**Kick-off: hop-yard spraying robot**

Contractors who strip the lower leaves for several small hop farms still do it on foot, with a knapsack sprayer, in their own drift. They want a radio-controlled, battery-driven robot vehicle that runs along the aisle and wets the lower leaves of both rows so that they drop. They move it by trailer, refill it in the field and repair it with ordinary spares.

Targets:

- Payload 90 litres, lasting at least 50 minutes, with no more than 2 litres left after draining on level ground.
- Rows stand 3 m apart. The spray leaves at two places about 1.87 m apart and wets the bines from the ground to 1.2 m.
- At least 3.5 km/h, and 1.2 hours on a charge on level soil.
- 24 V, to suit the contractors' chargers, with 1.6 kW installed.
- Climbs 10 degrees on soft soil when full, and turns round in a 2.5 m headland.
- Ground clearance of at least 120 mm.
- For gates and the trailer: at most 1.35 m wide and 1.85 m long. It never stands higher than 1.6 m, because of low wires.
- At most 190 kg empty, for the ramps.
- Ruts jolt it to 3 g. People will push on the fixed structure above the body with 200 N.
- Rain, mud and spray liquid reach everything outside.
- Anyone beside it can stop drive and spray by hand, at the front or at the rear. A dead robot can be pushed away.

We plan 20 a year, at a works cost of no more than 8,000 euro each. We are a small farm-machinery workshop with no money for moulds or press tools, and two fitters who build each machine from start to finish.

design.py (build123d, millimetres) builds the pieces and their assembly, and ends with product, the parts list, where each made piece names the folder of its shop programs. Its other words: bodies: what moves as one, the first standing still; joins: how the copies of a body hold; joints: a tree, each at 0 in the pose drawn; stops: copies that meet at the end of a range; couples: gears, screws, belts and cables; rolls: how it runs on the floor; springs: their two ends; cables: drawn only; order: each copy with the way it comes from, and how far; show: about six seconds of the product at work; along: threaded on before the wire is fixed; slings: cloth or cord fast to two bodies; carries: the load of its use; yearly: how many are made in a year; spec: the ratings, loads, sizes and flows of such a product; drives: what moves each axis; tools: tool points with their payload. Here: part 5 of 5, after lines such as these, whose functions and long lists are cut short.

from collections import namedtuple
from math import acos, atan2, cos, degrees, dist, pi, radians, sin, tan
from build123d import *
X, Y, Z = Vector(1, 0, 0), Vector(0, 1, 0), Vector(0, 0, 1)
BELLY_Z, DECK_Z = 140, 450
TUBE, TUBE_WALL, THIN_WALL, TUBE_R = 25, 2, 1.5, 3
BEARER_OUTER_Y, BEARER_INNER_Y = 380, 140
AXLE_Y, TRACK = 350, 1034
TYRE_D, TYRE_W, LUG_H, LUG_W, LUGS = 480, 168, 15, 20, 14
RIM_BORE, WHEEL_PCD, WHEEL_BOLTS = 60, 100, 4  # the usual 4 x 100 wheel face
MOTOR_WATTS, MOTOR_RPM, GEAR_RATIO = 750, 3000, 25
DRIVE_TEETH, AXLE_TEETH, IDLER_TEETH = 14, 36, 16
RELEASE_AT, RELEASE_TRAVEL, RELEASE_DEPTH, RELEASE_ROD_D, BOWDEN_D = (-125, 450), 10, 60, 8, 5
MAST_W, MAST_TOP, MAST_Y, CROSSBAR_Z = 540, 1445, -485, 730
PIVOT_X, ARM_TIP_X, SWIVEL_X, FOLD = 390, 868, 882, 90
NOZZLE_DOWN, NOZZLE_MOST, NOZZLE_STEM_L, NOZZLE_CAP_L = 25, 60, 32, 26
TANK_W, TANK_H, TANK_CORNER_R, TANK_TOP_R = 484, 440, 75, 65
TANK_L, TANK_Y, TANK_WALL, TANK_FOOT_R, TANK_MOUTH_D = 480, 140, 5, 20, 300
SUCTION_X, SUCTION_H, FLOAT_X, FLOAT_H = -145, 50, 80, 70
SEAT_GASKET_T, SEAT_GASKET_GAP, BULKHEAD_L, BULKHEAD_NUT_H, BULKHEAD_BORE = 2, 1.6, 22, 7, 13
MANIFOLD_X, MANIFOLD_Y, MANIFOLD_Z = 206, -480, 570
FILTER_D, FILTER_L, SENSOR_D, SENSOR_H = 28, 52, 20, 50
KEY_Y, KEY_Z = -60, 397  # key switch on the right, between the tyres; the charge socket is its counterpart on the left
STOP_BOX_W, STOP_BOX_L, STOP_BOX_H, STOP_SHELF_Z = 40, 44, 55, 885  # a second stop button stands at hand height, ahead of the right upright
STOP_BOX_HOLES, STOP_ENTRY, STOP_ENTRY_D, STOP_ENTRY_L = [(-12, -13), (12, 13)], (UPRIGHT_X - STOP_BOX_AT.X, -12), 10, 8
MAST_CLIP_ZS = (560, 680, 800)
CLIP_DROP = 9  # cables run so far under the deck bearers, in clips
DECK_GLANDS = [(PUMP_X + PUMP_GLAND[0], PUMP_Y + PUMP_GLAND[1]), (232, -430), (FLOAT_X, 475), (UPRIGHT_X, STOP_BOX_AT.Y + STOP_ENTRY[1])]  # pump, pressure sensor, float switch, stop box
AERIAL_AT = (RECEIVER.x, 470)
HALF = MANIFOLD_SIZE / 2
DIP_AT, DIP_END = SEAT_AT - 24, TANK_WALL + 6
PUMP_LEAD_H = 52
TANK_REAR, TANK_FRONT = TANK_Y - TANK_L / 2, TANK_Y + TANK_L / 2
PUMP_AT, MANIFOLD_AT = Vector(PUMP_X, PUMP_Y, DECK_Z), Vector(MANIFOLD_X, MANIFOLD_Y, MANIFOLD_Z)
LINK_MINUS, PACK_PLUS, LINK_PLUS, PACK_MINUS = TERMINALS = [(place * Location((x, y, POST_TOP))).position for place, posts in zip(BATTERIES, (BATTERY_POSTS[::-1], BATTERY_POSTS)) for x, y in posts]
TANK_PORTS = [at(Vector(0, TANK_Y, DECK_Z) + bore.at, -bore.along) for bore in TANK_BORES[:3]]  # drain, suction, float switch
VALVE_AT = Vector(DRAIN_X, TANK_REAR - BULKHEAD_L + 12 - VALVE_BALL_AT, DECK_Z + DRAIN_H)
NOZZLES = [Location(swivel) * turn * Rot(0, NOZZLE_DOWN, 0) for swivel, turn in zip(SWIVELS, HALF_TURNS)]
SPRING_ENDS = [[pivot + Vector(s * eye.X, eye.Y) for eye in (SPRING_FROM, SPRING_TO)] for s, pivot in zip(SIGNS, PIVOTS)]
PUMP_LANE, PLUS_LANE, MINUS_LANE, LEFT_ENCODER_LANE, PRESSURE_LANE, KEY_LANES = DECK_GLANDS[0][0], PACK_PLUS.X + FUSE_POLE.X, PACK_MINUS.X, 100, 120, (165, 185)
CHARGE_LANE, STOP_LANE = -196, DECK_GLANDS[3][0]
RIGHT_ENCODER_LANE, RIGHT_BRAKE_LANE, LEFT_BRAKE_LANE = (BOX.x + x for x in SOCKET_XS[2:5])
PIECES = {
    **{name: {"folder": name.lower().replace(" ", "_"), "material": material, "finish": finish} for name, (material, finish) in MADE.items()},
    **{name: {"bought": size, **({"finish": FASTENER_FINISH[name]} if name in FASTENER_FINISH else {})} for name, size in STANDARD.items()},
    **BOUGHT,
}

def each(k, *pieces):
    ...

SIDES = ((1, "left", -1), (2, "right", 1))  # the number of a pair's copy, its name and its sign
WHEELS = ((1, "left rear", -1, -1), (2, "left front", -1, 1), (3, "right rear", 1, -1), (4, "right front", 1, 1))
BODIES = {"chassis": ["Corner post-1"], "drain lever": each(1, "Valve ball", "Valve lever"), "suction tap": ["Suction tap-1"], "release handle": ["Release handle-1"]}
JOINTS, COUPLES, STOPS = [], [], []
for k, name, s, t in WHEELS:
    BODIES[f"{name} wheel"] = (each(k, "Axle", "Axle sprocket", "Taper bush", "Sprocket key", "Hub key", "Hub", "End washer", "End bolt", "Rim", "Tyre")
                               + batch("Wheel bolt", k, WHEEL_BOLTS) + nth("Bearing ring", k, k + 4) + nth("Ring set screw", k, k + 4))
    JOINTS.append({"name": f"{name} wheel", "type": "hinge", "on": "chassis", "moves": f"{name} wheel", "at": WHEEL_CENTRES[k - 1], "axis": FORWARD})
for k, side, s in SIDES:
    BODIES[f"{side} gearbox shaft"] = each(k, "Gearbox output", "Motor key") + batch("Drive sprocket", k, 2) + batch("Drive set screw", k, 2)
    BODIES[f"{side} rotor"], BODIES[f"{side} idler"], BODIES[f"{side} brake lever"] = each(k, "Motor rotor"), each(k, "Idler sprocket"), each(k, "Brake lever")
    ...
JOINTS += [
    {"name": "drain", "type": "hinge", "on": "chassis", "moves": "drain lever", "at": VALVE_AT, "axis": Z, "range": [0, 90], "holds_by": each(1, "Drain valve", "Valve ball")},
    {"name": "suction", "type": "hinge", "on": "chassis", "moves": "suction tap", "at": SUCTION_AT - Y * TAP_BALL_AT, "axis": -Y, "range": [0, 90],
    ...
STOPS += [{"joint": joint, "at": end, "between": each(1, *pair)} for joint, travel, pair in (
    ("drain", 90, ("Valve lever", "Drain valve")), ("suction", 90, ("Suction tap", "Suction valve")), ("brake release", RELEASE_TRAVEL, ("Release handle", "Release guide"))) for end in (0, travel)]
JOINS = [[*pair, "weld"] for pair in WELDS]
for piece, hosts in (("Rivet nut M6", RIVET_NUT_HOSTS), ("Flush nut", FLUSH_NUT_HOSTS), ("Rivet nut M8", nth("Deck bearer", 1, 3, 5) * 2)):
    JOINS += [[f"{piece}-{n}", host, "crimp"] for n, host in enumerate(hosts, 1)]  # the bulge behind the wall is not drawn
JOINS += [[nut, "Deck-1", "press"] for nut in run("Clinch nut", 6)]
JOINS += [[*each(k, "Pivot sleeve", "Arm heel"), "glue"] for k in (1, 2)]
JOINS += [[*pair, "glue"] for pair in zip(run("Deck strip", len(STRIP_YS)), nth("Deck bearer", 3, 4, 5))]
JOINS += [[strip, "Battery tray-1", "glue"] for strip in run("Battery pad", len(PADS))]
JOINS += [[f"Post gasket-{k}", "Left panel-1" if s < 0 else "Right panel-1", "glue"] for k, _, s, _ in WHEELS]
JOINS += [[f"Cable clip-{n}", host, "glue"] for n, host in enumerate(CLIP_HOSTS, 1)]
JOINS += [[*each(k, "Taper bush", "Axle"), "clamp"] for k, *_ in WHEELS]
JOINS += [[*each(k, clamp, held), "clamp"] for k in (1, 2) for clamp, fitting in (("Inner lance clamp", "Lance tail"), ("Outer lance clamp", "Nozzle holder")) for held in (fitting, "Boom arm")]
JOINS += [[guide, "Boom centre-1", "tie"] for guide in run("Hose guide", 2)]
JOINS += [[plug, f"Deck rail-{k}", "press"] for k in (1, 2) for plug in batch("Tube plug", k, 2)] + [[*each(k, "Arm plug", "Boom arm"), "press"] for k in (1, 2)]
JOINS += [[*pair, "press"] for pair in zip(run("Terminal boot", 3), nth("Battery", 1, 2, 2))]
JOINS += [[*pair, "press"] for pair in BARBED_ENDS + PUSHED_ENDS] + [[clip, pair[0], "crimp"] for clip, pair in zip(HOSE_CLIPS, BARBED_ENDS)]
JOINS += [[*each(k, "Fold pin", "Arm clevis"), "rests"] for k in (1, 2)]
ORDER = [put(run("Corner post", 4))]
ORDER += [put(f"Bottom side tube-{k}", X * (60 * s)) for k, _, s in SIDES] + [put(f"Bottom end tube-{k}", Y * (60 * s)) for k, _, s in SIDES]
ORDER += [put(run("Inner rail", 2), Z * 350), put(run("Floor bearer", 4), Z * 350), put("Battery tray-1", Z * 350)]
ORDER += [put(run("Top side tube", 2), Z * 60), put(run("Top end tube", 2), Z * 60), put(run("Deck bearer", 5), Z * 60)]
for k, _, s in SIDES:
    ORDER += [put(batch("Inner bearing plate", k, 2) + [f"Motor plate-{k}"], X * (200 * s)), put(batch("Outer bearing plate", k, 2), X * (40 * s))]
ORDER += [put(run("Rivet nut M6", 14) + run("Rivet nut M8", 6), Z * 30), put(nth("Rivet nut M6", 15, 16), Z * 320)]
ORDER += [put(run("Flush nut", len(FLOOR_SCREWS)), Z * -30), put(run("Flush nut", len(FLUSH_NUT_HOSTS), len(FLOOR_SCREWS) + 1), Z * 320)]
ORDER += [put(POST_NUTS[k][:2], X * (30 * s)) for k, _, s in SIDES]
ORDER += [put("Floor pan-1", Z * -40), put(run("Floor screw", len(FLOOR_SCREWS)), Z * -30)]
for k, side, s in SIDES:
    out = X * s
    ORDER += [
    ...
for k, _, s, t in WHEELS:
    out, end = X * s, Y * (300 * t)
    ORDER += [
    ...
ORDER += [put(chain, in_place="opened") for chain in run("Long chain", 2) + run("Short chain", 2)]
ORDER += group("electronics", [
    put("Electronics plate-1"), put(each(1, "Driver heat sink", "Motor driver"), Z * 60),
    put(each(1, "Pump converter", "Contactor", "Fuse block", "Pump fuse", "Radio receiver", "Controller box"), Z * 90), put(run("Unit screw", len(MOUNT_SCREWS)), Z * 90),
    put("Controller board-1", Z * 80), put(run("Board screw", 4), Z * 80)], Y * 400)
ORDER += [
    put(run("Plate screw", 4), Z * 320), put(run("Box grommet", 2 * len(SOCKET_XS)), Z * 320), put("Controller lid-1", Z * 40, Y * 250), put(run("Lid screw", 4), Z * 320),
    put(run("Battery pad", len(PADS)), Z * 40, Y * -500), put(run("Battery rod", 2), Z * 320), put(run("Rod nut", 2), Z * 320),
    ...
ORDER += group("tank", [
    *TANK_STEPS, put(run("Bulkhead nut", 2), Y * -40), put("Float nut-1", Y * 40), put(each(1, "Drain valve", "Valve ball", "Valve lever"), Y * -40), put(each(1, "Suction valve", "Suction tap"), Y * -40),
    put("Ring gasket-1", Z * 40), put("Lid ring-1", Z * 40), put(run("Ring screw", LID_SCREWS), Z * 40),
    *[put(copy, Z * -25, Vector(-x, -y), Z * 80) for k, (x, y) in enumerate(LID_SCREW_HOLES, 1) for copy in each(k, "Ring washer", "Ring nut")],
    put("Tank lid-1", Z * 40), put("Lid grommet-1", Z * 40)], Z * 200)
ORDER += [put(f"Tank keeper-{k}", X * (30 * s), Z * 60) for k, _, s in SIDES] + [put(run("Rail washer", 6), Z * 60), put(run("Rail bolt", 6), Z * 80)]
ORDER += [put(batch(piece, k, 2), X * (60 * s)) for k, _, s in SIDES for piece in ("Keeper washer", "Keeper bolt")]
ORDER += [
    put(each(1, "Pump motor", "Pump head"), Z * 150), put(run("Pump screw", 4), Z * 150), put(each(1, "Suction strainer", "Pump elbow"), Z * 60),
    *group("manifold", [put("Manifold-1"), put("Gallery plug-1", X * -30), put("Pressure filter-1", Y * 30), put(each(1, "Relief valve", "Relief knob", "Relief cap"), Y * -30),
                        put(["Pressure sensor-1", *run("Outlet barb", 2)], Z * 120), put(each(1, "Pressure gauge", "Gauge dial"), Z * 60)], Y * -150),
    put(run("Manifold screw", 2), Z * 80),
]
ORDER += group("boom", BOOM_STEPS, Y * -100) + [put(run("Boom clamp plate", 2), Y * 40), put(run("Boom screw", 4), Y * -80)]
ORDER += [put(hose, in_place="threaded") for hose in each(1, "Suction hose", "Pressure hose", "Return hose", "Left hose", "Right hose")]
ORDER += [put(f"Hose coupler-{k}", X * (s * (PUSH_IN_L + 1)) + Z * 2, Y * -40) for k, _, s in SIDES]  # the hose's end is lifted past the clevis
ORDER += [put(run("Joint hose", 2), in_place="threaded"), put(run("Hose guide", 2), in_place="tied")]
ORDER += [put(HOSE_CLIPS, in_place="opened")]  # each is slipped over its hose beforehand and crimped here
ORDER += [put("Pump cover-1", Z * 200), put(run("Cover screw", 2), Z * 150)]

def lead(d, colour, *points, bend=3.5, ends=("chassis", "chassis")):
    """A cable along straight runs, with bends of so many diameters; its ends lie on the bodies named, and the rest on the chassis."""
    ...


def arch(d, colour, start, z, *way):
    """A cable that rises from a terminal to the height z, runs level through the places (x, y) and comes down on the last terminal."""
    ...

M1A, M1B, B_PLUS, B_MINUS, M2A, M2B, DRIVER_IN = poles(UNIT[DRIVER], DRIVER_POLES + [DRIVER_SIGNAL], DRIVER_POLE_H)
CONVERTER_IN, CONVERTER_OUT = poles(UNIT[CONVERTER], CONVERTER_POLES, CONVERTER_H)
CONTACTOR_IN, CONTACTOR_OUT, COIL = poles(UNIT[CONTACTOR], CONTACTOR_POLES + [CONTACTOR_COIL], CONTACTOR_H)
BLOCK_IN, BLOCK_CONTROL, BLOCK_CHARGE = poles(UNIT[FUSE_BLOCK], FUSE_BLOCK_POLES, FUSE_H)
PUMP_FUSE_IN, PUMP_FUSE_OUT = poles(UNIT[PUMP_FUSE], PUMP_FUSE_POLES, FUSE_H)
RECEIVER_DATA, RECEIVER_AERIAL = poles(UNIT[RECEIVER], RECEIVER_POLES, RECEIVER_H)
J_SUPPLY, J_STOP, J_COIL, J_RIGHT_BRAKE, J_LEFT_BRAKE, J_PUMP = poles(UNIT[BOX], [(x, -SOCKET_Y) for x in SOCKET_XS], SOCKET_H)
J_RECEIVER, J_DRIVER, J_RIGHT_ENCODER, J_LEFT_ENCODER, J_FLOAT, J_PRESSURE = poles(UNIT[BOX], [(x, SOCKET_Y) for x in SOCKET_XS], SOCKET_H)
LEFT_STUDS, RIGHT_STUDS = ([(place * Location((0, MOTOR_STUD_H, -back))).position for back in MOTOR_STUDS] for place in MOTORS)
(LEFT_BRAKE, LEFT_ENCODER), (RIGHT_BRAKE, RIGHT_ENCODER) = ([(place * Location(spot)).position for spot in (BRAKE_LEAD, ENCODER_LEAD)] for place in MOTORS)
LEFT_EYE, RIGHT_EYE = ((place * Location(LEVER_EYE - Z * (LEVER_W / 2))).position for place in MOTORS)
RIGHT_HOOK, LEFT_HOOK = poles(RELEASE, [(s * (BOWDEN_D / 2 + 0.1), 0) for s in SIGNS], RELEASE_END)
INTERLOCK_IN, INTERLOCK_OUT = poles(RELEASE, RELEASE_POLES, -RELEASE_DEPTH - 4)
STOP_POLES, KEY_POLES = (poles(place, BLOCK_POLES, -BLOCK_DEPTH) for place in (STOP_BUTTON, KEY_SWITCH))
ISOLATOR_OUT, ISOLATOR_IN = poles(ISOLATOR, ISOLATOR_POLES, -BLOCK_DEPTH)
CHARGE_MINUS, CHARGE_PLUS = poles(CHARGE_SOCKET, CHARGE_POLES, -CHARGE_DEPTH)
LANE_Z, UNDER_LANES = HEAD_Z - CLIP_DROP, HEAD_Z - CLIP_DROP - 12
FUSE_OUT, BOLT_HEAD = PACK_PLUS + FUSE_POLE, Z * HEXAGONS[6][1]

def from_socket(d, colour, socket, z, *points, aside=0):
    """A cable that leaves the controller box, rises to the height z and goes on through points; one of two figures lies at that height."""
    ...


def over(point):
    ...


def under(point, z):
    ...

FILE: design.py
def to_stop_box(aside):
    """One core of the twin lead that runs back under the deck, through its gland and up the right upright."""
    x, y, clipped = STOP_LANE + aside, DECK_GLANDS[3][1], MAST_Y + TUBE / 2 + CLIP_DROP
    return [(x, BEARER_OUTER_Y + 20, LANE_Z), (x, y, LANE_Z), (x, y, DECK_Z + 40), (x, clipped, MAST_CLIP_ZS[0] - 20), (x, clipped, MAST_CLIP_ZS[-1] + 20),
            (x, y, STOP_SHELF_Z - 30), (x, y, STOP_SHELF_Z - STOP_ENTRY_L)]


# Rails:  24 V pack, two 12 V 50 Ah batteries in series, 100 A fuse on the plus post, isolator; 16 mm2.
#         24 V drive, behind the contactor: the motor driver, 2 x 60 A (120 A peak); two 6 mm2 cables to each motor (39 A, limited to 65 A).
#         24 V control, 10 A fuse and key switch: the controller board. Behind the loop through the brake release's switch and both stop buttons,
#           and each switched by a transistor of the board: the contactor's coil (0.3 A), the two brakes (0.8 A each, which shut without current)
#           and the pump converter (4 A).
#         12 V pump, from the converter through a 10 A fuse, 7.5 A in 2 x 1.5 mm2.
#         5 V logic, from the board, 0.5 A: receiver, two Hall encoders, pressure sensor, float switch.
#         24 V charge, from the socket through a 10 A fuse.
# The board commands the driver by a serial line, and sends pressure, low tank and battery voltage to the handset through the receiver.
# Ring lugs and the plugs that mate with the board's keyed sockets are not drawn, and a lead of several cores is one cable
CABLES = [
    arch(7, "red", LINK_PLUS + BOLT_HEAD, 390, LINK_MINUS + BOLT_HEAD),
    lead(7, "red", FUSE_OUT, FUSE_OUT + Y * 40, (PLUS_LANE, -40, LANE_Z), (PLUS_LANE, 170, LANE_Z), (ISOLATOR_IN.X, 350, 380), (ISOLATOR_IN.X, 400, 345), *under(ISOLATOR_IN, 345)),
    lead(7, "red", *reversed(under(ISOLATOR_OUT, 290)), (CONTACTOR_IN.X, CONTACTOR_IN.Y, 290), CONTACTOR_IN),
    arch(7, "red", CONTACTOR_OUT, 290, B_PLUS),
    lead(7, "black", PACK_MINUS + BOLT_HEAD, (MINUS_LANE, PACK_MINUS.Y, LANE_Z), (MINUS_LANE, 250, LANE_Z), (B_MINUS.X + 20, 250, 330), (B_MINUS.X, B_MINUS.Y, 265), B_MINUS),
    arch(5, "red", M1A, 388, RIGHT_STUDS[1]), arch(5, "black", M1B, 388, RIGHT_STUDS[0]),
    *[arch(5, colour, pole, LANE_Z, (stud.X, 155), stud) for colour, pole, stud in zip(("red", "black"), (M2A, M2B), LEFT_STUDS)],
    lead(4, "red", CONTACTOR_IN, CONTACTOR_IN + Vector(-8, 22, 26), BLOCK_IN + Z * 60, BLOCK_IN),
    lead(3, "red", BLOCK_CONTROL, (BLOCK_CONTROL.X, BLOCK_CONTROL.Y, 270), (-70, 350, 270), (KEY_LANES[1], 350, 320), (KEY_LANES[1], 200, LANE_Z), (KEY_LANES[1], -15, LANE_Z),
         (KEY_LANES[1], KEY_POLES[1].Y, KEY_Z), KEY_POLES[1]),
    from_socket(3, "red", J_SUPPLY, 255, (25, 275), (KEY_LANES[0], 270), (KEY_LANES[0], 200, LANE_Z), (KEY_LANES[0], -15, LANE_Z), (KEY_LANES[0], KEY_POLES[0].Y, KEY_Z), KEY_POLES[0], aside=-1.6),
    from_socket(3, "black", J_SUPPLY, 236, B_MINUS + Vector(3, 22, 30), B_MINUS, aside=1.6),
    lead(3, "red", CHARGE_PLUS, (CHARGE_LANE + 1.6, CHARGE_PLUS.Y, KEY_Z), (CHARGE_LANE + 1.6, 110, LANE_Z), (CHARGE_LANE + 1.6, 400, LANE_Z), (-155, 415, 380),
         *under(BLOCK_CHARGE, 270)),
    lead(3, "black", CHARGE_MINUS, (CHARGE_LANE - 1.6, CHARGE_MINUS.Y, KEY_Z), (CHARGE_LANE - 1.6, 110, LANE_Z), (CHARGE_LANE - 1.6, 165, LANE_Z), (CHARGE_LANE - 1.6, 240, 240),
         (-60, 240, 240), B_MINUS + Vector(-3, 18, 34), B_MINUS),
    from_socket(3, "yellow", J_STOP, 360, *over(INTERLOCK_IN), aside=-1.6),
    lead(3, "yellow", *reversed(under(INTERLOCK_OUT, 366)), (-80, 440, 366), (140, 440, 366), *under(STOP_POLES[0], 366)),
    lead(3, "black", *reversed(under(STOP_POLES[1], 376)), (STOP_LANE - 1.6, STOP_POLES[1].Y, 376), *to_stop_box(-1.6)),
    from_socket(3, "black", J_STOP, 345, (180, 425), (STOP_LANE + 1.6, 435), *to_stop_box(1.6), aside=1.6),
    from_socket(4, "black", J_COIL, 278, (25, 268), *over(COIL)),
    from_socket(4, "black", J_RIGHT_BRAKE, LANE_Z, (RIGHT_BRAKE_LANE, 120), (RIGHT_BRAKE_LANE, RIGHT_BRAKE.Y, UNDER_LANES), *under(RIGHT_BRAKE, UNDER_LANES)),
    from_socket(4, "black", J_LEFT_BRAKE, LANE_Z, (LEFT_BRAKE_LANE, -25), *over(LEFT_BRAKE)),
    from_socket(5, "black", J_PUMP, 240, *over(CONVERTER_IN)),
    arch(6.4, "black", CONVERTER_OUT, 238, PUMP_FUSE_IN),
    lead(6.4, "black", PUMP_FUSE_OUT, (PUMP_FUSE_OUT.X, PUMP_FUSE_OUT.Y, 305), (100, 275, 305), (PUMP_LANE, 275, 315), (PUMP_LANE, 180, LANE_Z), (*DECK_GLANDS[0], LANE_Z),
         (*DECK_GLANDS[0], DECK_Z + PUMP_LEAD_H)),
    from_socket(4, "grey", J_RECEIVER, 232, *over(RECEIVER_DATA)),
    from_socket(4, "grey", J_DRIVER, 246, (-25, 380), *over(DRIVER_IN)),
    from_socket(4, "grey", J_RIGHT_ENCODER, LANE_Z, (RIGHT_ENCODER_LANE, 128), (RIGHT_ENCODER_LANE, 100, UNDER_LANES), (RIGHT_ENCODER.X, 110, UNDER_LANES), *under(RIGHT_ENCODER, UNDER_LANES)),
    from_socket(4, "grey", J_LEFT_ENCODER, LANE_Z, (LEFT_ENCODER_LANE, 420), (LEFT_ENCODER_LANE, -15), (LEFT_ENCODER_LANE, -40, UNDER_LANES), *under(LEFT_ENCODER, UNDER_LANES)),
    from_socket(4, "grey", J_FLOAT, DECK_Z + FLOAT_H, Vector(FLOAT_X, TANK_FRONT + BULKHEAD_L, DECK_Z + FLOAT_H)),
    from_socket(4, "black", J_PRESSURE, LANE_Z, (PRESSURE_LANE, 420), (PRESSURE_LANE, DECK_GLANDS[1][1]), DECK_GLANDS[1], (*DECK_GLANDS[1], 662), (MANIFOLD_X, MANIFOLD_Y, 662), MANIFOLD_AT + Z * (HALF + SENSOR_H)),
    lead(3, "black", RECEIVER_AERIAL, RECEIVER_AERIAL + Z * 100, (*AERIAL_AT, 380), (*AERIAL_AT, DECK_Z - 9)),
    # The Bowden cables are drawn with their sheaths right up to the levers
    lead(BOWDEN_D, "grey", *reversed(under(RIGHT_HOOK, 335)), (-160, 300, 335), (-160, RIGHT_EYE.Y, RIGHT_EYE.Z), RIGHT_EYE, bend=8, ends=("release handle", "right brake lever")),
    lead(BOWDEN_D, "grey", *reversed(under(LEFT_HOOK, 325)), (152, 370, 325), (152, 130, LEFT_EYE.Z), (160, LEFT_EYE.Y, LEFT_EYE.Z), LEFT_EYE, bend=8, ends=("release handle", "left brake lever")),
]

PAYLOAD_KG = 90  # a full tank
SPRAY_IN = (TANK_PORTS[1] * Location((0, DIP_END + 3 - SUCTION_H, DIP_AT))).position
WHEEL_RPM = MOTOR_RPM / GEAR_RATIO * DRIVE_TEETH / AXLE_TEETH
RATED_TORQUE, PEAK_TORQUE = 130, 230  # N m a side at 39 and 65 A, after 13 % of losses; a laden turn on the spot asks up to 200

product = {
    "name": "Hop-yard spraying robot",
    "yearly": 20,
    "pieces": PIECES,
    "bodies": BODIES,
    "joins": JOINS,
    "joints": JOINTS,
    "stops": STOPS,
    "couples": COUPLES,
    # Each drive turns both wheels of its side, and the driver limits its peak.
    "drives": [{"joint": f"{side} rear wheel", "by": each(k, "Motor stator", "Motor rotor"), "rated": RATED_TORQUE, "peak": PEAK_TORQUE, "speed": round(6 * WHEEL_RPM), "brake": True} for k, side, _ in SIDES],
    "rolls": {"along": [0, 1, 0], "wheels": [[f"{name} wheel", f"Tyre-{k}"] for k, name, _, _ in WHEELS]},
    "tools": [{"on": "Tank-1", "at": [0, TANK_Y, DECK_Z + TANK_H / 2], "payload_kg": PAYLOAD_KG}],
    "carries": [{"on": ["Tank-1"], "newtons": 9.81 * PAYLOAD_KG}],
    "slings": [[f"Joint hose-{k}", "chassis", f"{side} arm"] for k, side, _ in SIDES],
    "springs": [{"copy": f"Arm spring-{k}", "from": ["chassis", fixed], "to": [f"{side} arm", moving]} for (k, side, _), (fixed, moving) in zip(SIDES, SPRING_ENDS)],
    "cables": CABLES,
    "order": ORDER,
    "show": [
        {"move": {"left nozzle": 30, "right nozzle": 30}, "seconds": 0.6},
        {"move": {"left nozzle": 0, "right nozzle": 0}, "seconds": 0.5},
        {"move": {"roll": 1500}, "seconds": 2.5},
        {"move": {"left arm": FOLD, "right arm": FOLD}, "seconds": 1.1},
        {"move": {"roll": 0}, "seconds": 1.8},
        {"move": {"left arm": 0, "right arm": 0, "drain": 90, "suction": 90, "brake release": RELEASE_TRAVEL}, "seconds": 1},
    ],
    "spec": {
        "grams": 150000,
        "size": [1870, 2 * AXLE_Y + TYRE_D, MAST_TOP],
        "mates": [["Hub-1", f"PCD {WHEEL_PCD}"], ["Lance-1", "G1/4"], ["Manifold-1", "G1/4"]],
        "volts": 24,
        "watts": 2 * MOTOR_WATTS + 100,  # both motors at their rating, and the pump
        "run_hours": 1.2,  # on level soil, where it draws about 620 W
        "loads": [{"joint": f"{side} rear wheel", "newton_metres": PEAK_TORQUE} for _, side, _ in SIDES] + [{"in": "Manifold-1", "bar": 4.1}],
        "flows": [
            *[{"of": "water", "bar": 4.1, "in": SPRAY_IN, "out": (place * Location(X * (NOZZLE_STEM_L + 14))).position, "open": {"suction": 0}, "shut": {"suction": 90}, "bore": 4} for place in NOZZLES],
            {"of": "water", "bar": 0.05, "in": VALVE_AT + Y * 36, "out": VALVE_AT - Y * 36, "open": {"drain": 90}, "shut": {"drain": 0}, "bore": 10},
        ],
    },
}
